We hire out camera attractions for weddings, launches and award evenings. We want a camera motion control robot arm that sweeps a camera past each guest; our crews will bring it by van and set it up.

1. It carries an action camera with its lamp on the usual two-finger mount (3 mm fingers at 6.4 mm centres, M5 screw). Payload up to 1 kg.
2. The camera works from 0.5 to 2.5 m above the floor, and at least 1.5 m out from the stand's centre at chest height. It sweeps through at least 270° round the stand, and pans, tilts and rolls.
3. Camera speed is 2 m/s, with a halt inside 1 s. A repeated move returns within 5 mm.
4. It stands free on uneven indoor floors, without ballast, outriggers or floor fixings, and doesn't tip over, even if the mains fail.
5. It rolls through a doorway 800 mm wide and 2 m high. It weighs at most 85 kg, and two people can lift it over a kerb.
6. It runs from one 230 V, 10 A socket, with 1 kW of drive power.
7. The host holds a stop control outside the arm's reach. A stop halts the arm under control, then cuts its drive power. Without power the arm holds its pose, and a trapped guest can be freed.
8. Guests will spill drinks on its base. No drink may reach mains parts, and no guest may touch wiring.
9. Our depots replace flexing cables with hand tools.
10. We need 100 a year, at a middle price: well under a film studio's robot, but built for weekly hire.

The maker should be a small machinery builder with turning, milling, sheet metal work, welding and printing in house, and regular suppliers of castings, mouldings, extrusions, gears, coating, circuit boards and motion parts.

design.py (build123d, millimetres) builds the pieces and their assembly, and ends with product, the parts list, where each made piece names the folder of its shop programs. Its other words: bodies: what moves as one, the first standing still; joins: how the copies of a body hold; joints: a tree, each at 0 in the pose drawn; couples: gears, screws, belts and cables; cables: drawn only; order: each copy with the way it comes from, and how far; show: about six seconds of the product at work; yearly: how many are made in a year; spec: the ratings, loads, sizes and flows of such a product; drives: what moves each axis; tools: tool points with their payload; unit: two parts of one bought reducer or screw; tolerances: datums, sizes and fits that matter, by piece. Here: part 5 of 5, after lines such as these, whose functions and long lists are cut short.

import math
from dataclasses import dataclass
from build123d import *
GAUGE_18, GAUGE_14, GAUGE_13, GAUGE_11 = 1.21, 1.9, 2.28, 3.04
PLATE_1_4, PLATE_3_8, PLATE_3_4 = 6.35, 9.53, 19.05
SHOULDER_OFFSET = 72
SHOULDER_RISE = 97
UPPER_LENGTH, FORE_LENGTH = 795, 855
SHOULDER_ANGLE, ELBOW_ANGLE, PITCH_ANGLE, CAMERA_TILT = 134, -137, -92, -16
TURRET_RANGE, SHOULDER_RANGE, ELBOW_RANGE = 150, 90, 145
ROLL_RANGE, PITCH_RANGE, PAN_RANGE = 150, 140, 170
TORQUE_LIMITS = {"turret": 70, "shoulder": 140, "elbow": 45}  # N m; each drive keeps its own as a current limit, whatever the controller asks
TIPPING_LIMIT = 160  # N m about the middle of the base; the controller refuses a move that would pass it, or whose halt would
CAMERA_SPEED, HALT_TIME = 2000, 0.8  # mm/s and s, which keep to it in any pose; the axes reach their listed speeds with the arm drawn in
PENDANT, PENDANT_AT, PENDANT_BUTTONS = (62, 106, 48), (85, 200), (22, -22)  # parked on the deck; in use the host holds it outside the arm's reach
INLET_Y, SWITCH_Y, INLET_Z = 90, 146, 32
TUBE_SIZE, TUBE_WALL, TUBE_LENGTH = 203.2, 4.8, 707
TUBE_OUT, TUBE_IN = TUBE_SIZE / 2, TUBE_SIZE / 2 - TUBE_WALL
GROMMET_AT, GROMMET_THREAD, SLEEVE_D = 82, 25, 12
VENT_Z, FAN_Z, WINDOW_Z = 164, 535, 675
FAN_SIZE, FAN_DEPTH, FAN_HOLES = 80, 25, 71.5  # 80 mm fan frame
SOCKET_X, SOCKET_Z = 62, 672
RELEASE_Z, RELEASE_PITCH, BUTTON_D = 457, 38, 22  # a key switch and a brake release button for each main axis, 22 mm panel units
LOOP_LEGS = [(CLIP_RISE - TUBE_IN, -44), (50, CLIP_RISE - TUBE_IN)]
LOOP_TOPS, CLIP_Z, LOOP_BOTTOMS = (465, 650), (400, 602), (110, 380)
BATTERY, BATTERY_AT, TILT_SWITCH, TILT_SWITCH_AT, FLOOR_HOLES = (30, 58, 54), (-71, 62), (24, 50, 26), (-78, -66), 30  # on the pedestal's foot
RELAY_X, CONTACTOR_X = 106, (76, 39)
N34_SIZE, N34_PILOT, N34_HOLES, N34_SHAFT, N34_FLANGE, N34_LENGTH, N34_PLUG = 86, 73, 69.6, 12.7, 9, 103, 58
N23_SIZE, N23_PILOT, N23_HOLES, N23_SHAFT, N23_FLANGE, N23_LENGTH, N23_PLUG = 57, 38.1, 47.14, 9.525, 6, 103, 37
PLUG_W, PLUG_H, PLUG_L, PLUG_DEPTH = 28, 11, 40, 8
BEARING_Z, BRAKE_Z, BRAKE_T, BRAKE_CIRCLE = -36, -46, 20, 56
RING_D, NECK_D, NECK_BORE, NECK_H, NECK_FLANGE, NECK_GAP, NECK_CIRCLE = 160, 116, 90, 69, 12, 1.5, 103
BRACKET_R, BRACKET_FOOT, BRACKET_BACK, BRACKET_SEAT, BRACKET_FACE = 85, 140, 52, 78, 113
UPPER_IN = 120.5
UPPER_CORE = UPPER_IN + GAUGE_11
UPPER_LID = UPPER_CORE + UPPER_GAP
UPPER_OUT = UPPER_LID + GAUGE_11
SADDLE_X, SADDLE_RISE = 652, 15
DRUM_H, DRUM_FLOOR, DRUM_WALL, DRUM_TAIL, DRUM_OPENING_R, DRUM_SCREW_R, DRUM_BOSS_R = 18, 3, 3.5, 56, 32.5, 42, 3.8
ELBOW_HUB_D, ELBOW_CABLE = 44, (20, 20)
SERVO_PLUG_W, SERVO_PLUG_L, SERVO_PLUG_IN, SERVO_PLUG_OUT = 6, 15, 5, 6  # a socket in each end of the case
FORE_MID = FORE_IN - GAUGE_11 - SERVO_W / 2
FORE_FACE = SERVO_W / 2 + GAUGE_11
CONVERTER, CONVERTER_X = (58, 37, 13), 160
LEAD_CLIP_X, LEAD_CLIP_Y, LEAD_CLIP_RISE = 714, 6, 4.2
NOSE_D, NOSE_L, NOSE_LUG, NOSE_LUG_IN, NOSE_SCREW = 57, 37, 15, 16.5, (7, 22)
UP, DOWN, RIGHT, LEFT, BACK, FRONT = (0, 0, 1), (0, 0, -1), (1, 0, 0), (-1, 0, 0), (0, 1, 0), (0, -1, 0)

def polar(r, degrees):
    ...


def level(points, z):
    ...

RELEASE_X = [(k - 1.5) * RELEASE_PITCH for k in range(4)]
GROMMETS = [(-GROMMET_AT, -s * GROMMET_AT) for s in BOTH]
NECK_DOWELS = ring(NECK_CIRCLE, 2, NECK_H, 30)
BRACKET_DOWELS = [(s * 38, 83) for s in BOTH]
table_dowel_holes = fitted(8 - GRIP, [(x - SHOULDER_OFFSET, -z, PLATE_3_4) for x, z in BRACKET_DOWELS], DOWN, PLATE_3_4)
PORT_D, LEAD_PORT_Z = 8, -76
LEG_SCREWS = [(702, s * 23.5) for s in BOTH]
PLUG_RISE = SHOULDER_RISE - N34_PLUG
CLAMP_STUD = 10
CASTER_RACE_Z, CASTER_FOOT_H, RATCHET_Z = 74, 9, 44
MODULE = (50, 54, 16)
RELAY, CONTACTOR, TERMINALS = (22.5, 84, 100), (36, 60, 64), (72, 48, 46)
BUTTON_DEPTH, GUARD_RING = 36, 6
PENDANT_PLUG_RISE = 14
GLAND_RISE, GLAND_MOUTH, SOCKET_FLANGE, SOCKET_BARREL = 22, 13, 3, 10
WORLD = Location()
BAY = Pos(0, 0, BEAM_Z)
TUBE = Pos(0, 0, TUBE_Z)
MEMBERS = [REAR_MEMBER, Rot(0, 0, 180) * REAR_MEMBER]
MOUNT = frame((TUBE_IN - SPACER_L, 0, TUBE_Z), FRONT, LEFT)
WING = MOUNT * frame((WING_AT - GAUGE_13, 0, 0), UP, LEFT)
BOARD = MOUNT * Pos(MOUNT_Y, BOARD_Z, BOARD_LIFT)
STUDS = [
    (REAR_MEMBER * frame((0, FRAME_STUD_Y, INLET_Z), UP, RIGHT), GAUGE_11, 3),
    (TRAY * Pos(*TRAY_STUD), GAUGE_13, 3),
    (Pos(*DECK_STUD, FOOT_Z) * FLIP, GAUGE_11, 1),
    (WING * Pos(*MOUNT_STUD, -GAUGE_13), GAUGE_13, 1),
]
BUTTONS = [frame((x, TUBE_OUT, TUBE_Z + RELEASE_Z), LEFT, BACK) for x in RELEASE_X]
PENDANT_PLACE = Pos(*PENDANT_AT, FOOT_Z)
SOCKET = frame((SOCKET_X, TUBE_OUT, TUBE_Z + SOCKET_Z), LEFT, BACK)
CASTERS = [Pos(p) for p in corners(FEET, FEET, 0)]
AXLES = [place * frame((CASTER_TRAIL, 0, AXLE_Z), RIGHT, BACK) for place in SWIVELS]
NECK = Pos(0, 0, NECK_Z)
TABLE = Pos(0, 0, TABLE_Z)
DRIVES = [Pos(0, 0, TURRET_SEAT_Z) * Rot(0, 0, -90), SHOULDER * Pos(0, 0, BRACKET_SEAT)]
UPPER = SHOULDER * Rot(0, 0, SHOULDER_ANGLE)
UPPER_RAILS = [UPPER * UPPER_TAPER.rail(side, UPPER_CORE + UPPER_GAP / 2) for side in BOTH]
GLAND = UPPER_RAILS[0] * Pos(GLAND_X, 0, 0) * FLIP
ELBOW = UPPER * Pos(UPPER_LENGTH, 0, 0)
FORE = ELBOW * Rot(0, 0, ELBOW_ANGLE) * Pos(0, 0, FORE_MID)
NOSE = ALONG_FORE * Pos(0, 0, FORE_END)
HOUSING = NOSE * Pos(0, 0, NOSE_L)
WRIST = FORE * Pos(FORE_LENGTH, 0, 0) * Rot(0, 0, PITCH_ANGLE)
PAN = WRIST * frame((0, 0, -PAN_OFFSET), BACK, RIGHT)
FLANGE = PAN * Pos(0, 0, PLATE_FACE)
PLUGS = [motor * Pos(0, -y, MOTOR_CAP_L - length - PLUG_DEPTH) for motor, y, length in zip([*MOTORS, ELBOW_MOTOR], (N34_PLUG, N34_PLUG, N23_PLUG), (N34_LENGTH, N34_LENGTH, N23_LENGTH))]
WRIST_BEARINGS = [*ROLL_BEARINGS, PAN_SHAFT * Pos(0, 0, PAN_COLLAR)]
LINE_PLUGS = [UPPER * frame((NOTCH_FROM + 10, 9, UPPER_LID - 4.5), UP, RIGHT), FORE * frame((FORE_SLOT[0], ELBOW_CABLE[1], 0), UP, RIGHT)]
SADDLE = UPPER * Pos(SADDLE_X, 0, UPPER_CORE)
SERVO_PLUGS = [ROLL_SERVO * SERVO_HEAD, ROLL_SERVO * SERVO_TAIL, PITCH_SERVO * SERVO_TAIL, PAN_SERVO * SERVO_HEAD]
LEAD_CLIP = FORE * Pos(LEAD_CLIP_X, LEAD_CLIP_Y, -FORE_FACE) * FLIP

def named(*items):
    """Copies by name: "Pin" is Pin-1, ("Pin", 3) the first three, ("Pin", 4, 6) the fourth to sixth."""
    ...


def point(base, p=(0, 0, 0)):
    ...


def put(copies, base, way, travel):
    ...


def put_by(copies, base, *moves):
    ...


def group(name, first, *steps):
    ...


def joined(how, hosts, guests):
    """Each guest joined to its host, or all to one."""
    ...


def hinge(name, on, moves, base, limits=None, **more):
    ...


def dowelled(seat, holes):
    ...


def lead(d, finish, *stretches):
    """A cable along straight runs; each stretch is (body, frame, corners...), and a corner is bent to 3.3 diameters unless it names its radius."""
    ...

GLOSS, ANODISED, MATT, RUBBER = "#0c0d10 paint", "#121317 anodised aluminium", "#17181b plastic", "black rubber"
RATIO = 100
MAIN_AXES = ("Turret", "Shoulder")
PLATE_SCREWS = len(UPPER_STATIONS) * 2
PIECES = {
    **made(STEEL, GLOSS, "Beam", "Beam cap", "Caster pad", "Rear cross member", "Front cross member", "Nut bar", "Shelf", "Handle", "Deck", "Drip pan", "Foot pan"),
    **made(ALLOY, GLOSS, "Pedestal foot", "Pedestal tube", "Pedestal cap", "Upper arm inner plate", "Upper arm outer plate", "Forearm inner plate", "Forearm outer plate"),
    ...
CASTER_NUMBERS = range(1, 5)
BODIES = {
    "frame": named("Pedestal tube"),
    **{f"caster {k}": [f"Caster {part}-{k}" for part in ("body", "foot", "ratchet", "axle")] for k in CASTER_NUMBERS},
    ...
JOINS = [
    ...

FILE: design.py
    *joined("press", named("Elbow hub", "Forearm root block", "Pitch housing"), named("Elbow dowel", "Elbow stop pin", "Roll stop pin")),
    *joined("press", ["Nose-1", "Nose-1", "Pan block-1"], named(("Wrist bearing outer", 3))),
    ["Pitch housing-1", "Roll shaft-1", "clamp"],
    *joined("glue", named("Upper arm inner plate", "Forearm inner plate"), named(("Cable bush", 2))),
    ["Wrist converter-1", "Forearm inner plate-1", "glue"],  # heat-conducting tape: the plate is its heat sink
    ["Lead clip-1", "Forearm outer plate-1", "glue"],
    ["Tilt nut-1", "Camera holder-1", "glue"],
    ["Motor liner-1", "Main motor-2", "glue"],
    ["Camera holder-1", "Camera-1", "clamp"],
]


def member_steps(k, name, *more):
    """A cross member with its clinch nuts and its nut bar."""
    base = MEMBERS[k - 1]
    return group(
        f"{name.lower()} member", [f"{name} cross member-1"],
        put(named(("Frame clinch nut", 5 * k - 4, 5 * k - 3)), base, DOWN, 20),
        put(named(("Frame clinch nut", 5 * k - 2, 5 * k)), base, UP, 20),
        *more,
        put([f"Nut bar-{k}"], base, RIGHT, 40),
    )


def earth_steps(k):
    """The ring terminals on an earth stud, and their nut."""
    stud, _, count = STUDS[k - 1]
    before = sum(terminals for _, _, terminals in STUDS[: k - 1])
    return [put([name], stud, UP, 40) for name in named(("Earth ring terminal", before + 1, before + count), ("Earth nut", k, k))]


def drive_steps(k):
    """Builds a main drive on the bench: adapter, seal, input shaft, brake and reducer."""
    base, axis, screws = DRIVES[k - 1], MAIN_AXES[k - 1], (3 * k - 2, 3 * k)
    return group(
        f"drive {k}", [f"Motor adapter-{k}"],
        put([f"Shaft seal-{k}"], base, UP, 40),
        put([f"Input bearing outer-{k}", f"Input bearing inner-{k}"], base, UP, 40),
        put([f"Bearing retainer-{k}"], base, UP, 40),
        put(named(("Retainer screw, thread lock", *screws)), base, UP, 40),
        put([f"Input shaft-{k}"], base, DOWN, 120),
        put_by([f"Shaft key-{2 * k}"], base, (4, 0, 0), (0, 0, -80)),
        put(named(f"{axis} brake", f"{axis} brake disc"), base, DOWN, 70),
        put(named(("Bonded seal washer", *screws)), base, UP, 40),
        put(named(("Brake screw, thread lock", *screws)), base, UP, 50),
        put_by([f"Shaft key-{2 * k - 1}"], base, (4, 0, 0), (0, 0, 30)),
        put([f"Adapter O-ring-{k}"], base, UP, 30),
        put([f"Main reducer-{k}", f"Main reducer output-{k}", f"Main wave generator-{k}"], base, UP, 40),
        put([f"Shaft washer-{k}"], base, UP, 50),
        put([f"Shaft screw, thread lock-{k}"], base, UP, 60),
        put([f"Output cap-{k}"], base, UP, 30),
        put([f"Coupling-{k}"], base, DOWN, 50),
    )


def motor_steps(k, *between):
    """Screws a main drive to its seat, then its motor to the drive; the coupling is tightened through the adapter's side ports."""
    base = DRIVES[k - 1]
    return [
        put(named(("Reducer screw", 8 * k - 7, 8 * k)), base, DOWN, 130),
        *between,
        put([f"Main motor-{k}", f"Main motor rotor-{k}"], base, DOWN, 40),
        put(named(("Main motor screw, thread lock", 4 * k - 3, 4 * k)), base, DOWN, 120),
    ]


ORDER = [
    # Base
    {"put": ["Beam-1"]},
    member_steps(1, "Rear", put(["Earth stud-1"], WORLD, LEFT, 20)),
    put(["@rear member"], WORLD, BACK, 20),
    member_steps(2, "Front"),
    put(["@front member"], WORLD, BACK, 20),
    put(["Beam-2"], WORLD, BACK, 20),
    put(["Shelf-1"], WORLD, UP, 20),
    put(["Beam cap-1", "Beam cap-3"], WORLD, LEFT, 20),
    put(["Beam cap-2", "Beam cap-4"], WORLD, RIGHT, 20),
    put(named(("Caster pad", 4)), WORLD, DOWN, 20),
    put(named(("Handle washer", 4)), WORLD, UP, 20),
    put(named(("Handle", 2)), WORLD, UP, 20),
    put(named(("Handle screw", 4)), WORLD, DOWN, 100),
    put(named(("Lifting bar", 2)), WORLD, RIGHT, 620),
    put(["Bar pin-1"], WORLD, FRONT, 60),
    put(["Bar pin-2"], WORLD, BACK, 60),
    *[put([f"Caster {part}-{k}" for part in ("plate", "body", "foot", "ratchet", "axle", "wheel")], WORLD, DOWN, 20) for k in CASTER_NUMBERS],
    put(named(("Caster screw", 16)), WORLD, DOWN, 25),
    put_by(named(("Caster nut", 8)), WORLD, (0, 0, 15), (-90, 0, 0)),
    put(named(("Caster nut", 9, 16)), WORLD, UP, 100),
    put(named("Mains inlet", "Mains switch"), WORLD, LEFT, 40),
    put(named(("Inlet screw", 2)), WORLD, LEFT, 20),
    *earth_steps(1),
    group(
        "supplies", ["Supply tray-1"],
        put(["Earth stud-2"], WORLD, DOWN, 20),
        *earth_steps(2),
        put(named("Drive supply", "Logic supply"), WORLD, UP, 20),
        put(named(("Supply screw", 8)), WORLD, DOWN, 20),
    ),
    put(["@supplies"], WORLD, DOWN, 60),
    put(named(("Tray screw", 6)), WORLD, DOWN, 20),
    group("deck", ["Deck-1"], put(named("Drip pan", "Foot pan"), WORLD, DOWN, 20), put(["Earth stud-3"], WORLD, UP, 20), *earth_steps(3)),
    put(["@deck"], WORLD, UP, 20),
    put(named("Deck grommet", ("Deck screw", 4)), WORLD, UP, 20),
    # Pedestal
    group(
        "pedestal", ["Pedestal tube-1"],
        put(["Pedestal foot-1"], WORLD, DOWN, 20),
        put(["Pedestal cap-1"], WORLD, UP, 20),
        put(named(("Cap grommet", 2)), WORLD, UP, 25),
        put_by(["Radio window-1"], WORLD, (0, TUBE_IN, 0), (0, 0, 90)),
        put_by(["Antenna-1"], WORLD, (0, TUBE_IN, 0), (0, 0, 70)),
        put_by(["Sleeve clip-1"], WORLD, (60, 0, 0), (0, 0, -100), (0, 200, 0)),
        put_by(["Sleeve clip-2"], WORLD, (0, 60, 0), (0, 0, -260), (0, 200, 0)),
        put_by(["Fan-1"], WORLD, (0, -80, 0), (0, 0, 240)),
        put(named("Fan guard", "Network socket"), WORLD, BACK, 30),
        put(named(("Fan screw", 4), ("Socket screw", 2)), WORLD, BACK, 30),
        put(["Vent hood-1"], WORLD, BACK, 40),
        put(["Vent hood-2"], WORLD, FRONT, 40),
        put(named(("Hood screw", 4)), WORLD, BACK, 20),
        put(named(("Hood screw", 5, 8)), WORLD, FRONT, 20),
        put(named("Release key switch", ("Release button", 3)), WORLD, BACK, 50),
        put_by(named(("Button nut", 4)), WORLD, (0, -90, 0), (0, 0, 300)),
        put_by(named(("Braking resistor", 2)), WORLD, (-40, 0, 0), (0, 100, 0)),
        put(named(("Module screw", 8)), WORLD, RIGHT, 20),
        group(
            "electrics", ["Electrics plate-1"],
            put(named(("Board standoff", 4), ("Plate spacer", 10)), MOUNT, DOWN, 20),
            put(["Inrush limiter-1"], MOUNT, UP, 20),
            put(named(("Limiter screw", 4)), MOUNT, DOWN, 20),
            put(named(("Earth stud", 4, 4), ("Rail clinch nut", 4)), WING, DOWN, 20),
            put(named(("Plate screw", 10)), MOUNT, UP, 20),
            put(["Controller board-1"], MOUNT, UP, 20),
            put(named(("Board screw", 4)), MOUNT, UP, 20),
            *earth_steps(4),
            put(named(("DIN rail", 2)), WING, UP, 20),
            put(named(("Rail screw", 4)), WING, UP, 20),
            put(named("Safety relay", ("Contactor", 2), "Terminal block"), WING, UP, 20),
        ),
        put_by(["@electrics"], WORLD, (-22, 0, 0), (0, 200, 0)),
        put(named(("Wall screw", 10)), WORLD, RIGHT, 20),
        put_by(["Tilt switch-1"], WORLD, (0, 0, 30), (0, 100, 0), (40, 0, 0), (0, 120, 0)),
        put_by(["Release battery-1"], WORLD, (0, 0, 30), (30, 0, 0), (0, 80, 0)),
        put(named(("Floor screw", 4)), WORLD, DOWN, 20),
    ),
    put(["@pedestal"], WORLD, UP, 60),
    put(named(("Foot washer", 8)), WORLD, UP, 20),
    put(named(("Foot bolt", 8)), WORLD, UP, 40),
    # Turret
    group(
        "turret drive", ["Turret base-1"],
        put(named(("Turret buffer", 2)), WORLD, UP, 20),
        drive_steps(1),
        put(["@drive 1"], WORLD, DOWN, 50),
        *motor_steps(1),
        put(["Motor plug-1"], WORLD, UP, 15),
    ),
    put(["@turret drive"], WORLD, UP, 240),
    put(named(("Turret base screw, thread lock", 8)), WORLD, UP, 30),
    group(
        "neck", ["Turret neck-1"],
        put(named("Turret stop dog", "Output dowel"), WORLD, DOWN, 20),
        put(named("Dog screw, thread lock", ("Neck dowel", 2)), WORLD, UP, 20),
    ),
    put(["@neck"], WORLD, UP, 20),
    put(named(("Neck screw, thread lock", 8)), WORLD, UP, 90),
    group(
        "table", ["Turret plate-1"],
        put(named(("Bracket dowel", 2)), WORLD, UP, 20),
        put(["Shoulder bracket-1"], WORLD, UP, 20),
        put(named(("Bracket screw, thread lock", 4)), WORLD, DOWN, 40),
        put(named(("Shoulder buffer", 2)), WORLD, FRONT, 20),
    ),
    put(["@table"], WORLD, UP, 20),
    put(named(("Turret plate screw, thread lock", 6)), WORLD, UP, 40),
    # Shoulder
    drive_steps(2),
    put(["@drive 2"], WORLD, BACK, 80),
    *motor_steps(2, put_by(["Sleeve clamp-1"], WORLD, (0, 0, CLAMP_STUD + 0.5), (0, 40, 0), (0, 0, 60))),
    {"put": ["Motor liner-1"], "in_place": "wound"},
    put(["Motor support-1"], WORLD, DOWN, 50),
    put(named(("Support screw, thread lock", 3)), WORLD, BACK, 30),
    put(["Motor strap-1"], WORLD, UP, 50),
    put(named(("Strap screw, thread lock", 2)), WORLD, UP, 30),
    put(["Motor plug-2"], WORLD, FRONT, 25),
    # Upper arm and elbow
    group(
        "upper arm", ["Upper arm inner plate-1"],
        group("upper root", ["Upper arm root block-1"], put(["Shoulder stop pin-1", "Output dowel-2"], UPPER, DOWN, 40)),
        put(["@upper root"], UPPER, UP, 30),
        group("elbow seat", ["Elbow block-1"], put(named("Drum dowel", "Lug dowel"), UPPER, DOWN, 20)),
        put(["@elbow seat"], UPPER, UP, 20),
        put(named("Upper arm gland rail", "Upper arm rail"), UPPER, UP, 50),
        *[put([f"Rail end screw, thread lock-{k}"], rail, DOWN, 30) for k, rail in enumerate(UPPER_RAILS, 1)],
        put(named(("Upper arm inner screw, thread lock", PLATE_SCREWS + len(LEG_SCREWS)), "Cable bush"), UPPER, DOWN, 20),
        put(["Arm socket-1"], GLAND, UP, 20),
        put(["Gland nut-1"], GLAND, DOWN, 16),
        put(["Cable saddle-1"], UPPER, UP, 50),
        put(["Saddle screw, thread lock-1"], UPPER, DOWN, 20),
        put(["Upper arm outer plate-1"], UPPER, UP, 20),
        put(named(("Upper arm outer screw, thread lock", PLATE_SCREWS + 8)), UPPER, UP, 20),
        put(["Shoulder hub-1"], UPPER, DOWN, 20),
        put(named("Elbow reducer", "Elbow reducer output", "Elbow wave generator"), UPPER, UP, 60),
        put(["Elbow adapter O-ring-1"], UPPER, UP, 20),
        put(["Elbow adapter-1"], UPPER, UP, 20),
        put(named(("Elbow reducer screw", 8), "Elbow motor O-ring"), UPPER, UP, 40),
        put(named("Elbow motor", "Elbow motor rotor"), UPPER, UP, 30),
        put(named(("Elbow motor screw, thread lock", 4)), UPPER, UP, 120),
        put(["Elbow shaft washer-1"], UPPER, DOWN, 60),
        put(["Elbow shaft screw, thread lock-1"], UPPER, DOWN, 70),
        put(["Elbow output cap-1"], UPPER, DOWN, 30),
        # One plug of the wrist cable goes up through the bush and is joined in the notch. The cable is wound round the hub in the open; then the drum goes over its turns
        put_by(["Line plug-1"], UPPER, (14, 0, 0), (0, 0, 30)),
        group("elbow hub", ["Elbow hub-1"], put(["Elbow dowel-1"], UPPER, DOWN, 40)),
        put(["@elbow hub"], UPPER, DOWN, 20),
        group("drum", ["Elbow drum-1"], put(named(("Elbow buffer", 2)), UPPER, DOWN, 20)),
        put(["@drum"], UPPER, DOWN, 40),
        put(named(("Drum screw, thread lock", 3), ("Lug screw, thread lock", 2)), UPPER, DOWN, 30),
        put_by(["Motor plug-3"], UPPER, (0, 0, -12), (-30, 0, 0)),
        put(["Elbow cover-1"], UPPER, UP, 110),
        put(named(("Cover screw", 2)), UPPER, UP, 20),
    ),
    put(["@upper arm"], UPPER, UP, 30),
    put(named(("Shoulder screw", 8)), UPPER, UP, 80),
    put(["Arm plug-1"], GLAND, UP, 20),
    # Forearm
    group(
        "forearm", ["Forearm inner plate-1"],
        group(
            "roll unit", named("Servo", "Servo horn"),
            *[put([f"Servo plug-{k}"], SERVO_PLUGS[k - 1], UP, 20) for k in (1, 2)],
            put(["Roll shaft-1"], FORE, RIGHT, 20),
            put(named(("Horn screw, thread lock", 4)), FORE, RIGHT, 80),
            group(
                "nose", ["Nose-1"],
                put(named("Wrist bearing outer", "Wrist bearing inner"), FORE, RIGHT, 45),
                put(named("Bearing spacer", "Inner spacer"), FORE, RIGHT, 35),
                put(["Wrist bearing outer-2", "Wrist bearing inner-2"], FORE, RIGHT, 15),
                put(named(("Roll buffer", 2)), FORE, RIGHT, 15),
            ),
            put(["@nose"], FORE, RIGHT, 80),
        ),
        put(["@roll unit"], FORE, DOWN, 50),
        put(named("Forearm top rail", "Wrist converter"), FORE, DOWN, 40),
        put(["Forearm bottom rail-1"], FORE, FRONT, 20),
        put(named(("Forearm screw, thread lock", 10), ("Nose screw, thread lock", 2), ("Roll servo screw, thread lock", 2)), FORE, UP, 20),
        group("forearm root", ["Forearm root block-1"], put(["Elbow stop pin-1"], FORE, UP, 30)),
        put(["@forearm root"], FORE, DOWN, 40),
        put(["Cable bush-2"], FORE, UP, 20),
        put(["Forearm outer plate-1"], FORE, DOWN, 20),
        put(named(("Forearm screw, thread lock", 11, 20), ("Nose screw, thread lock", 3, 4), ("Roll servo screw, thread lock", 3, 4), "Lead clip"), FORE, DOWN, 20),
    ),
    # The cable's other plug goes through the forearm's bush as the forearm is offered up, and is joined through the slot in the top rail
    put(["@forearm"], FORE, DOWN, 40),
    put(named(("Elbow screw, thread lock", 8)), FORE, DOWN, 80),
    put(["Line plug-2"], FORE, BACK, 30),
    # Wrist
    group(
        "housing", ["Pitch housing-1"],
        put(["Roll stop pin-1"], HOUSING, DOWN, 20),
        put(["Pitch buffer-1"], HOUSING, FRONT, 20),
        put(["Pitch buffer-2"], HOUSING, BACK, 20),
    ),
    put(["@housing"], FORE, RIGHT, 25),
    put(["Housing set screw, thread lock-1"], HOUSING, FRONT, 20),
    put(["Pinch screw, thread lock-1"], HOUSING, RIGHT, 45),
    put(["Servo-2", "Servo horn-2", "Servo idler-1"], FORE, RIGHT, 40),
    put_by(["Servo plug-3"], HOUSING, (0, 0, -7), (45, 0, 0)),
    put(named(("Pitch servo screw, thread lock", 4)), FORE, UP, 20),
    put(named(("Pitch servo screw, thread lock", 5, 8)), FORE, DOWN, 20),
    group(
        "pan unit", ["Servo-3", "Servo horn-3"],
        put(["Yoke-1"], PAN, DOWN, 20),
        put(named(("Pan servo screw, thread lock", 4)), PAN, DOWN, 20),
        put(["Pan shaft-1"], PAN, UP, 20),
        put(named(("Horn screw, thread lock", 5, 8)), PAN, UP, 45),
        group("pan bearing", ["Pan block-1"], put(["Wrist bearing outer-3", "Wrist bearing inner-3"], PAN, DOWN, 30)),
        put(["@pan bearing"], PAN, UP, 40),
        put(["Pan side plate-1"], PAN, LEFT, 20),
        put(["Pan side plate-2"], PAN, RIGHT, 20),
        put(named(("Pan side screw, thread lock", 8)), PAN, LEFT, 20),
        put(named(("Pan side screw, thread lock", 9, 16)), PAN, RIGHT, 20),
        put(["Camera plate-1"], PAN, UP, 20),
        put(["Camera plate screw, thread lock-1"], PAN, UP, 20),
        put(["Camera plate set screw, thread lock-1"], PAN, BACK, 20),
        put(["Camera holder-1"], PAN, UP, 20),
        put(named(("Holder washer", 2)), PAN, UP, 30),
        put(named(("Holder screw", 2)), PAN, UP, 30),
        put(["Tilt nut-1"], PAN, FRONT, 20),
    ),
    put(["@pan unit"], PAN, UP, 40),
    put(named(("Yoke screw, thread lock", 4)), WRIST, UP, 20),
    put(named(("Yoke screw, thread lock", 5, 8), ("Servo plug", 4, 4)), WRIST, DOWN, 20),
    put(named("Camera", "Camera screen", "Camera lamp"), PAN, UP, 30),
    put(["Tilt washer-1"], PAN, BACK, 20),
    put(["Tilt screw-1"], PAN, BACK, 30),
    put(["Service panel-1"], WORLD, BACK, 20),
    put(named(("Panel screw", 8)), WORLD, BACK, 20),
    put(named("Pendant case", "Emergency stop button", "Reset button"), WORLD, UP, 20),
    put(["Pendant plug-1"], WORLD, BACK, 20),
]

# Supply rails
#   Mains 115-240 V, 10 A: inlet (fuse, filter) - switch in the live core - both supplies.
#   Earth: inlet - frame stud - deck stud and tray stud - supplies and plate stud. The plate's spacers stand on the pedestal's bare inside.
#   48 V, 21 A: drive supply - 4 mm2 singles - terminals - two contactors in series - inrush limiter - fused terminals - three motors and the wrist converter.
#     Both braking resistors lie across the fused side. The limiter charges the drives' capacitors at 3 A, so the contactors close on no more.
#     At their torque limits and full speed the drives take 4.8 (J1), 7.2 (J2), 3.9 (J3) and 3.6 A (wrist); peak torque is for less than half speed.
#   24 V, 6.5 A: logic supply - terminals - controller board, safety relay, contactor coils, tilt switch. It feeds no drive.
#   27 V, 0.3 A a brake: release battery - fuse on the board - brake - its release button - key switch - battery. It is tied to no other rail, and works without mains.
#   12 V, 15 A: wrist converter in the forearm - three servos in a chain, 4.4 A each at stall, on 1.5, 0.75 and 0.5 mm2. Its 48 V comes on 0.5 mm2, fused at 5 A.
#   3.3 V, 1 A: converter on the controller board.
# Loads and inputs
#   J1, J2, J3 motors and their encoders: built-in drives on the board's CAN bus, by the turret lead, the shoulder sleeve and the arm sleeve.
#   J4, J5, J6 servos and their encoders: the board's RS-485 bus, by the arm sleeve, the wrist cable and the servo leads.
#   J1, J2 and J3 brakes: a channel each on the board, fed through the safety relay, by the motors' cables. Two transistors lie in series in each channel.
#     The controller holds one; the drive's brake-control output holds the other, and opens when its 48 V, its fuse or the drive itself fails.
#     A 22 V clamp across each coil lets the brake set in about 30 ms. Fan: a switch of its own on the board, by its own lead.
#   Brake release: with the key turned, a brake is open while its button is held; a second person bears the arm's weight.
#   Pendant, by the socket and the stop lead: its stop button and, in series, the tilt switch (two channels), and its reset button go to the safety relay.
#     Unplugged, it leaves the robot stopped. The relay tells the board at once, so that the drives halt the arm; 1 s later it drops the three brakes
#     and both contactors, each by a contact of its own, which cuts all six drives. Their mirror contacts lie in the reset loop: a welded one bars the next start.
#     The wrist has no brakes, and sinks onto its buffers; the controller parks the camera hanging before it switches off.
RED, BLUE, BROWN, GREY, EARTH = "red plastic", "blue plastic", "brown plastic", "grey plastic", "green plastic"
BOARD_PLUGS = {"power": (-42, -38), "bus": (-16, -38), "brakes": (12, -38), "safety": (38, -38), "release": (49, 2), "fan": (-40, 38), "service": (-18, 38), "antenna": (25, 30)}
SLEEVE_RISES = [(-60, 31), (-30, -64)]  # where each sleeve climbs to its clip
COIL_Z = UPPER_IN - DRUM_H + DRUM_FLOOR + 2.3
LEAD_Z, PLUG_EXIT = -FORE_FACE - LEAD_CLIP_RISE, (-SERVO_PLUG_L / 2, 3.5)
PITCH_LOOP_OUT = 55  # from the middle of the wrist: the pitch loop stays slack, and off the edges, when the wrist is straight


def board_lead(plug, rise):
    """The first two corners of a cable that leaves a plug on the board."""
    return "frame", BOARD, (*BOARD_PLUGS[plug], 8), (*BOARD_PLUGS[plug], rise)


def hanging_loop(k):
    """Over the top to its clip on the wall, down into a loop of 5 diameters' radius, and up through the cap."""
    leg, riser, top, bottom = LOOP_LEGS[k], GROMMETS[k], LOOP_TOPS[k], LOOP_BOTTOMS[k]
    r = math.dist(leg, riser) / 2 - 1
    return "frame", TUBE, (*SLEEVE_RISES[k], top), (*leg, top), (*leg, bottom, r), (*riser, bottom, r), (*riser, TUBE_LENGTH + 32)


def brake_lead(body, k):
    """Out through the adapter's port, to the motor's plug."""
    return lead(2.5, RUBBER, (body, DRIVES[k], (0, -30, BRAKE_Z - BRAKE_T), (0, -30, LEAD_PORT_Z), (0, -54, LEAD_PORT_Z), (10, -N34_PLUG, -150)), (body, PLUGS[k], (10, 0, PLUG_L)))


def drum_coil():
    """Two slack turns round the elbow hub, which draw up to three at the far end of the range."""
    angles = range(255, 946, 30)
    return [(*polar(36, a), COIL_Z + 10 * k / (len(angles) - 1)) for k, a in enumerate(angles)]


CABLES = [
    # Mains, earth and the two supply leads
    lead(3, BROWN, ("frame", BAY, (-107, 99, INLET_Z), (-90, 99, INLET_Z), (-90, 144, INLET_Z), (-124, 144, INLET_Z))),
    lead(3, BROWN, ("frame", BAY, (-124, 148, 34), (-60, 148, 34), (-60, 70, 34), (-27.5, 60, 34), (-27.5, 23.5, 34))),
    lead(3, BLUE, ("frame", BAY, (-107, 90, 26), (-45, 90, 26), (-38.5, 55, 34), (-38.5, 23.5, 34))),
    lead(3, EARTH, ("frame", BAY, (-107, 81, INLET_Z), (-92, 81, INLET_Z), (-92, 60, INLET_Z), (-136, 60, INLET_Z), (-136, 49.5, INLET_Z))),
    lead(3, EARTH, ("frame", BAY, (-136, 45, 27.5), (-136, 45, 12), (-110, 48, 12), (-97, 50, 2), (-84.5, 50, 2))),
    lead(3, EARTH, ("frame", BAY, (-136, 45, 36.5), (-136, 45, 52), (-97, 20, 52), (-97, 20, 74.2), (-84.5, 20, 74.2))),
    lead(3, EARTH, ("frame", BAY, (-80, 54.5, 2), (-80, 66, 2), (-62, 66, 22), (-49.5, 50, 34), (-49.5, 23.5, 34))),
    lead(4, GREY, ("frame", BAY, (-16.5, 23.5, 34), (-16.5, 50, 34), (2.5, 88, 23), (2.5, 114.5, 23))),
    lead(3, EARTH, ("frame", BAY, (-75.5, 50, 2), (-5, 51, 2), (-5, 51, 105)), ("frame", WING, (124, 16, 12), (124, 190, 12), (120, 206, 1.9), (120, 217.5, 1.9))),
    lead(4.5, RED, ("frame", BAY, (5.5, 23.5, 34), (5.5, 54, 34), (5.5, 54, 106)), ("frame", WING, (71, 17, 20), (71, 44, 20))),
    lead(4.5, RUBBER, ("frame", BAY, (16.5, 23.5, 34), (13.5, 54, 34), (13.5, 54, 106)), ("frame", WING, (63, 17, 20), (63, 44, 20))),
    lead(4, GREY, ("frame", BAY, (13.5, 114.5, 23), (10, 72, 23), (10, 72, 114)), ("frame", WING, (46, 25, 20), (46, 44, 20))),
    # Terminals, contactors, inrush limiter, safety relay and braking resistors
    lead(4.5, RED, ("frame", WING, (CONTACTOR_X[0], 92, 24), (CONTACTOR_X[0], 125, 24))),
    lead(4.5, RED, ("frame", WING, (68, 185, 24), (68, 204, 24), (36, 204, 24), (36, 185, 24))),
    lead(4.5, RED, ("frame", WING, (CONTACTOR_X[1], 125, 24), (CONTACTOR_X[1], 108, 24)), ("frame", MOUNT, (-12, 108, CONTACTOR_X[1]), (-12, 140, CONTACTOR_X[1]), (-12, 140, GAUGE_13 + MODULE[2]))),
    lead(4.5, RED, ("frame", MOUNT, (-36, 140, GAUGE_13 + MODULE[2]), (-36, 140, 52), (-36, 78, 52)), ("frame", WING, (52, 78, TERMINALS[2]))),
    lead(4, GREY, ("frame", WING, (98, 92, 24), (98, 113, 24))),
    lead(3, GREY, ("frame", WING, (100, 197, 34), (100, 210, 34), (CONTACTOR_X[0], 210, 34), (CONTACTOR_X[0], 185, 34))),
    lead(3, GREY, ("frame", WING, (112, 197, 41), (112, 220, 41), (CONTACTOR_X[1], 220, 41), (CONTACTOR_X[1], 185, 41))),
    lead(3, RED, ("frame", MOUNT, (-71, 160, -12), (-84, 160, -12), (-84, 160, 14), (-84, 74, 14)), ("frame", WING, (14, 74, 20), (30, 74, 20))),
    lead(3, RED, ("frame", MOUNT, (-71, 250, -12), (-89, 250, -12), (-89, 250, 14), (-89, 62, 14)), ("frame", WING, (14, 62, 20), (30, 62, 20))),
    # Controller board, stop circuit and brake release
    lead(4, GREY, board_lead("power", 36), ("frame", WING, (14, 190, 28), (14, 86, 28), (30, 86, 28))),
    lead(4, BLUE, board_lead("bus", 30), ("frame", WING, (14, 215, 19), (14, 86, 19), (30, 86, 19))),
    lead(4.5, GREY, board_lead("brakes", 30), ("frame", WING, (14, 240, 10), (14, 86, 10), (30, 86, 10))),

    lead(3, GREY, board_lead("safety", 54), ("frame", WING, (100, 240, 50), (100, 197, 50))),
    lead(3, RUBBER, board_lead("fan", 30), ("frame", TUBE, (36, 45, 478), (25, 85, 482), (25, 85, FAN_Z - FAN_SIZE / 2))),
    lead(4, BLUE, board_lead("service", 24), ("frame", TUBE, (SOCKET_X, 56, 491), (SOCKET_X, 56, 611), (70, 58, SOCKET_Z - 6), (SOCKET_X, TUBE_OUT - 22, SOCKET_Z))),
    lead(1.5, RUBBER, board_lead("antenna", 22), ("frame", TUBE, (80, -75, 451), (80, -92, WINDOW_Z), (23, -92.9, WINDOW_Z))),
    lead(
        4.5, RED, ("frame", TUBE, (SOCKET_X + 5, TUBE_OUT - 22, SOCKET_Z), (84, 60, 664), (84, 30, 560), (66, -20, 441), (10, -20, 406)), ("frame", WING, (110, 260, 62), (110, 197, 62)),
    ),
    lead(
        6, RUBBER, ("frame", SOCKET, (0, -26, PENDANT_PLUG_RISE), (0, -60, PENDANT_PLUG_RISE)), ("frame", TUBE, (PENDANT_AT[0], 113, 540), (PENDANT_AT[0], 113, 20)),
        ("frame", PENDANT_PLACE, (0, -PENDANT[1] / 2, 20 + PLATE_3_8)),
    ),
    lead(4, RED, ("frame", TUBE, (TILT_SWITCH_AT[0], TILT_SWITCH_AT[1] + TILT_SWITCH[1] / 2, 13), (TILT_SWITCH_AT[0], -25, 13), (-34, -25, 13), (-34, -25, 113))),
    lead(3, GREY, ("frame", TUBE, (-62, 56, BATTERY[2]), (-62, 56, 90), (RELEASE_X[0], 50, RELEASE_Z)), ("frame", BUTTONS[0], (0, 0, -BUTTON_DEPTH))),
    *[lead(3, GREY, ("frame", button, (-BUTTON_D / 2, 0, -30), (BUTTON_D / 2 - RELEASE_PITCH, 0, -30))) for button in BUTTONS[:-1]],
    lead(4, GREY, board_lead("release", 44), ("frame", TUBE, (20, -54, 385), (20, 72, 392), (RELEASE_X[3], 72, 425)), ("frame", BUTTONS[3], (0, -BUTTON_D / 2, -29.6))),
    # Turret motor, and both main brakes
    lead(7, RUBBER, ("frame", WING, (102, 60, 38)), ("frame", TUBE, (-50, -44, 60), (-62, -48, 570), (-N34_PLUG, 0, 570)), ("frame", PLUGS[0], (0, 0, PLUG_L))),
    brake_lead("frame", 0),
    brake_lead("turret", 1),
    # Both sleeves are slack, in a polyurethane jacket, and slide in their bushes; only the weight of their loops, about 1 N, draws them back.
    # Shoulder sleeve: the turret's range draws up to 250 mm of it out, and its clamp keeps the pull off the plug
    lead(
        SLEEVE_D, RUBBER, ("frame", WING, (80, 68, 46), (80, 68, 100)), ("frame", TUBE, (*SLEEVE_RISES[0], 110)), hanging_loop(0),
        ("turret", TABLE, (-133, 34, -9), (-134, 31, PLATE_3_4 + PLUG_RISE, 37), (-SHOULDER_OFFSET, 58.6, PLATE_3_4 + PLUG_RISE, 37)), ("turret", PLUGS[1], (0, 0, PLUG_L)),
    ),
    # Arm sleeve: turret and shoulder draw up to 250 mm out and give up to 230 back, which leaves its loop 24 above the plate's wing; its plug's gland takes the pull
    lead(
        SLEEVE_D, RUBBER, ("frame", WING, (102, 68, 22)), ("frame", TUBE, (-70, -60, 68), (*SLEEVE_RISES[1], 440)), hanging_loop(1),
        ("turret", TABLE, (-74, -135, -11), (-62, -176, 37), (-37, -194, 82), (-33, -196, 150)), ("upper arm", GLAND, (-46, 0, GLAND_RISE), (-4, 0, GLAND_RISE)),
    ),
    # Elbow motor, and the wrist cable with its coil in the drum; the coil's length lies between the two line plugs
    lead(
        6, RUBBER, ("upper arm", GLAND, (0, 2.5, -9), (0, 2.5, -31)), ("upper arm", UPPER, (300, -4, 146)), ("upper arm", SADDLE, (-25, 0, SADDLE_RISE), (14, 0, SADDLE_RISE)),
        ("upper arm", UPPER, (680, -3, 156), (712, -3, 156), (712, 0, 197), (UPPER_LENGTH - N23_PLUG, 0, 197)),
        ("upper arm", PLUGS[2], (0, 0, PLUG_L)),
    ),
    lead(4, GREY, ("upper arm", GLAND, (0, -3.5, -9), (0, -3.5, -27)), ("upper arm", UPPER, (300, 6, 142)), ("upper arm", LINE_PLUGS[0], (0, 0, -33), (0, 0, -1))),
    lead(
        4, GREY, ("upper arm", LINE_PLUGS[0], (0, 0, 1), (0, 0, 24)), ("upper arm", ELBOW, (-DRUM_TAIL, 0, UPPER_LID - 4.5), (-DRUM_TAIL, 0, COIL_Z), (-33, -19, COIL_Z), *drum_coil()),
        ("forearm", FORE, (*ELBOW_CABLE, UPPER_IN - 2.6 - FORE_MID), (*ELBOW_CABLE, 0)), ("forearm", LINE_PLUGS[1], (0, 0, -1)),
    ),
    lead(4, GREY, ("forearm", LINE_PLUGS[1], (0, 0, 1), (0, 0, 26)), ("forearm", FORE, (122, 8, 10), (CONVERTER_X - CONVERTER[0] / 2, 8, 10))),
    # Servo chain. Two free loops on the far side take the roll and the pitch with no bend under 3 diameters
    lead(6, RUBBER, ("forearm", FORE, (CONVERTER_X + CONVERTER[0] / 2, 0, 10), (230, 0, 10), (634, -13.5, 0), (660, -17.3, 0)), ("forearm", SERVO_PLUGS[0], (0, *PLUG_EXIT))),
    lead(
        5, RUBBER, ("forearm", SERVO_PLUGS[1], (-SERVO_PLUG_W / 2, 0, PLUG_EXIT[1]), (LEAD_Z, 0, PLUG_EXIT[1])),
        ("forearm", LEAD_CLIP, (-25, 0, LEAD_CLIP_RISE), (15, 0, LEAD_CLIP_RISE), (34, 0, 42, 25)), ("wrist", SERVO_PLUGS[2], (-2.4, -62, PLUG_EXIT[1], 22), (-2.4, *PLUG_EXIT)),
    ),
    lead(
        4, RUBBER, ("wrist", SERVO_PLUGS[2], (2.4, *PLUG_EXIT), (2.4, -PITCH_LOOP_OUT, PLUG_EXIT[1])), ("yoke", WRIST, (0, 0, -PITCH_LOOP_OUT, 20), (40, 0, -PITCH_LOOP_OUT)),
        ("yoke", SERVO_PLUGS[3], (0, -18, PLUG_EXIT[1]), (0, *PLUG_EXIT)),
    ),
]

product = {
    "name": "Camera motion control robot arm",
    "yearly": 100,
    "pieces": PIECES,
    "bodies": BODIES,
    "joins": JOINS,
    # Within these ranges the wrist can still reach the pedestal and the base: the controller keeps it off both
    "joints": [
        hinge("turret", "frame", "turret", NECK, [-TURRET_RANGE, TURRET_RANGE]),
        hinge("shoulder", "turret", "upper arm", UPPER * Pos(0, 0, BRACKET_FACE), [90 - SHOULDER_RANGE - SHOULDER_ANGLE, 90 + SHOULDER_RANGE - SHOULDER_ANGLE]),
        hinge("elbow", "upper arm", "forearm", ELBOW * Pos(0, 0, UPPER_CORE), [-ELBOW_RANGE - ELBOW_ANGLE, ELBOW_RANGE - ELBOW_ANGLE]),
        hinge("roll", "forearm", "wrist", NOSE * Pos(0, 0, NOSE_L / 2), [-ROLL_RANGE, ROLL_RANGE]),
        hinge("pitch", "wrist", "yoke", WRIST, [-PITCH_RANGE - PITCH_ANGLE, PITCH_RANGE - PITCH_ANGLE]),
        hinge("pan", "yoke", "camera mount", WRIST_BEARINGS[2], [-PAN_RANGE, PAN_RANGE]),
        hinge("turret rotor", "frame", "turret rotor", DRIVES[0] * Pos(0, 0, BEARING_Z)),
        hinge("shoulder rotor", "turret", "shoulder rotor", DRIVES[1] * Pos(0, 0, BEARING_Z)),
        hinge("elbow rotor", "upper arm", "elbow rotor", ELBOW * Pos(0, 0, UPPER_OUT)),
        *[hinge(f"caster {k} swivel", "frame", f"caster {k}", CASTERS[k - 1] * Pos(0, 0, CASTER_RACE_Z)) for k in CASTER_NUMBERS],
        *[hinge(f"caster wheel {k}", f"caster {k}", f"caster wheel {k}", AXLES[k - 1]) for k in CASTER_NUMBERS],
    ],
    "couples": [
        {"follows": "turret rotor", "drive": "turret", "ratio": -RATIO, "between": ["Main wave generator-1", "Main reducer output-1"], "unit": True},
        {"follows": "shoulder rotor", "drive": "shoulder", "ratio": -RATIO, "between": ["Main wave generator-2", "Main reducer output-2"], "unit": True},
        {"follows": "elbow rotor", "drive": "elbow", "ratio": -RATIO, "between": ["Elbow wave generator-1", "Elbow reducer output-1"], "unit": True},
    ],
    # J1 and J2: motor torque x ratio x 0.75. J3 is held to its reducer's ratings. The servos' peak is their stall torque. "limit" is what the drive is set to give
    "drives": [
        {"joint": "turret", "by": ["Main motor-1", "Main motor rotor-1"], "rated": 180, "peak": 540, "limit": TORQUE_LIMITS["turret"], "speed": 120, "brake": True},
        {"joint": "shoulder", "by": ["Main motor-2", "Main motor rotor-2"], "rated": 180, "peak": 540, "limit": TORQUE_LIMITS["shoulder"], "speed": 90, "brake": True},
        {"joint": "elbow", "by": ["Elbow motor-1", "Elbow motor rotor-1"], "rated": 40, "peak": 82, "limit": TORQUE_LIMITS["elbow"], "speed": 150, "brake": True},
        {"joint": "roll", "by": ["Servo-1", "Servo horn-1"], "rated": 3, "peak": 10.6, "speed": 180},
        {"joint": "pitch", "by": ["Servo-2", "Servo horn-2"], "rated": 3, "peak": 10.6, "speed": 180},
        {"joint": "pan", "by": ["Servo-3", "Servo horn-3"], "rated": 3, "peak": 10.6, "speed": 240},
    ],
    "working_limits": {"tipping_newton_metres": TIPPING_LIMIT, "camera_mm_per_second": CAMERA_SPEED, "halt_seconds": HALT_TIME},
    "tools": [{"on": "Camera plate-1", "at": point(FLANGE), "payload_kg": 1}],
    "tolerances": {
        "Turret neck": dowelled((NECK_CIRCLE / 2, 10, NECK_H), level(NECK_DOWELS, NECK_H - 5)),
        "Turret plate": dowelled((0, 0, 0), level(NECK_DOWELS + table_dowel_holes.places, PLATE_3_4 / 2)),
        "Shoulder bracket": dowelled((0, -SHOULDER_RISE, BRACKET_SEAT), [(x, 5 - SHOULDER_RISE, z) for x, z in BRACKET_DOWELS]),
    },
    "order": ORDER,
    "cables": CABLES,
    "show": [
        {"move": {"turret": -25, "shoulder": -80, "elbow": 60, "roll": 0, "pitch": 25, "pan": 35}, "seconds": 1.6},
        {"move": {"turret": 65, "shoulder": -66, "elbow": 112, "roll": 25, "pitch": -38, "pan": -55}, "seconds": 1.7},
        {"move": {"turret": 20, "shoulder": -112, "elbow": 165, "roll": -25, "pitch": -40, "pan": 20}, "seconds": 1.3},
        {"move": {"turret": 0, "shoulder": 0, "elbow": 0, "roll": 0, "pitch": 0, "pan": 0}, "seconds": 2},
    ],
    "spec": {"grams": 68000, "volts": 230, "watts": 1000},
}
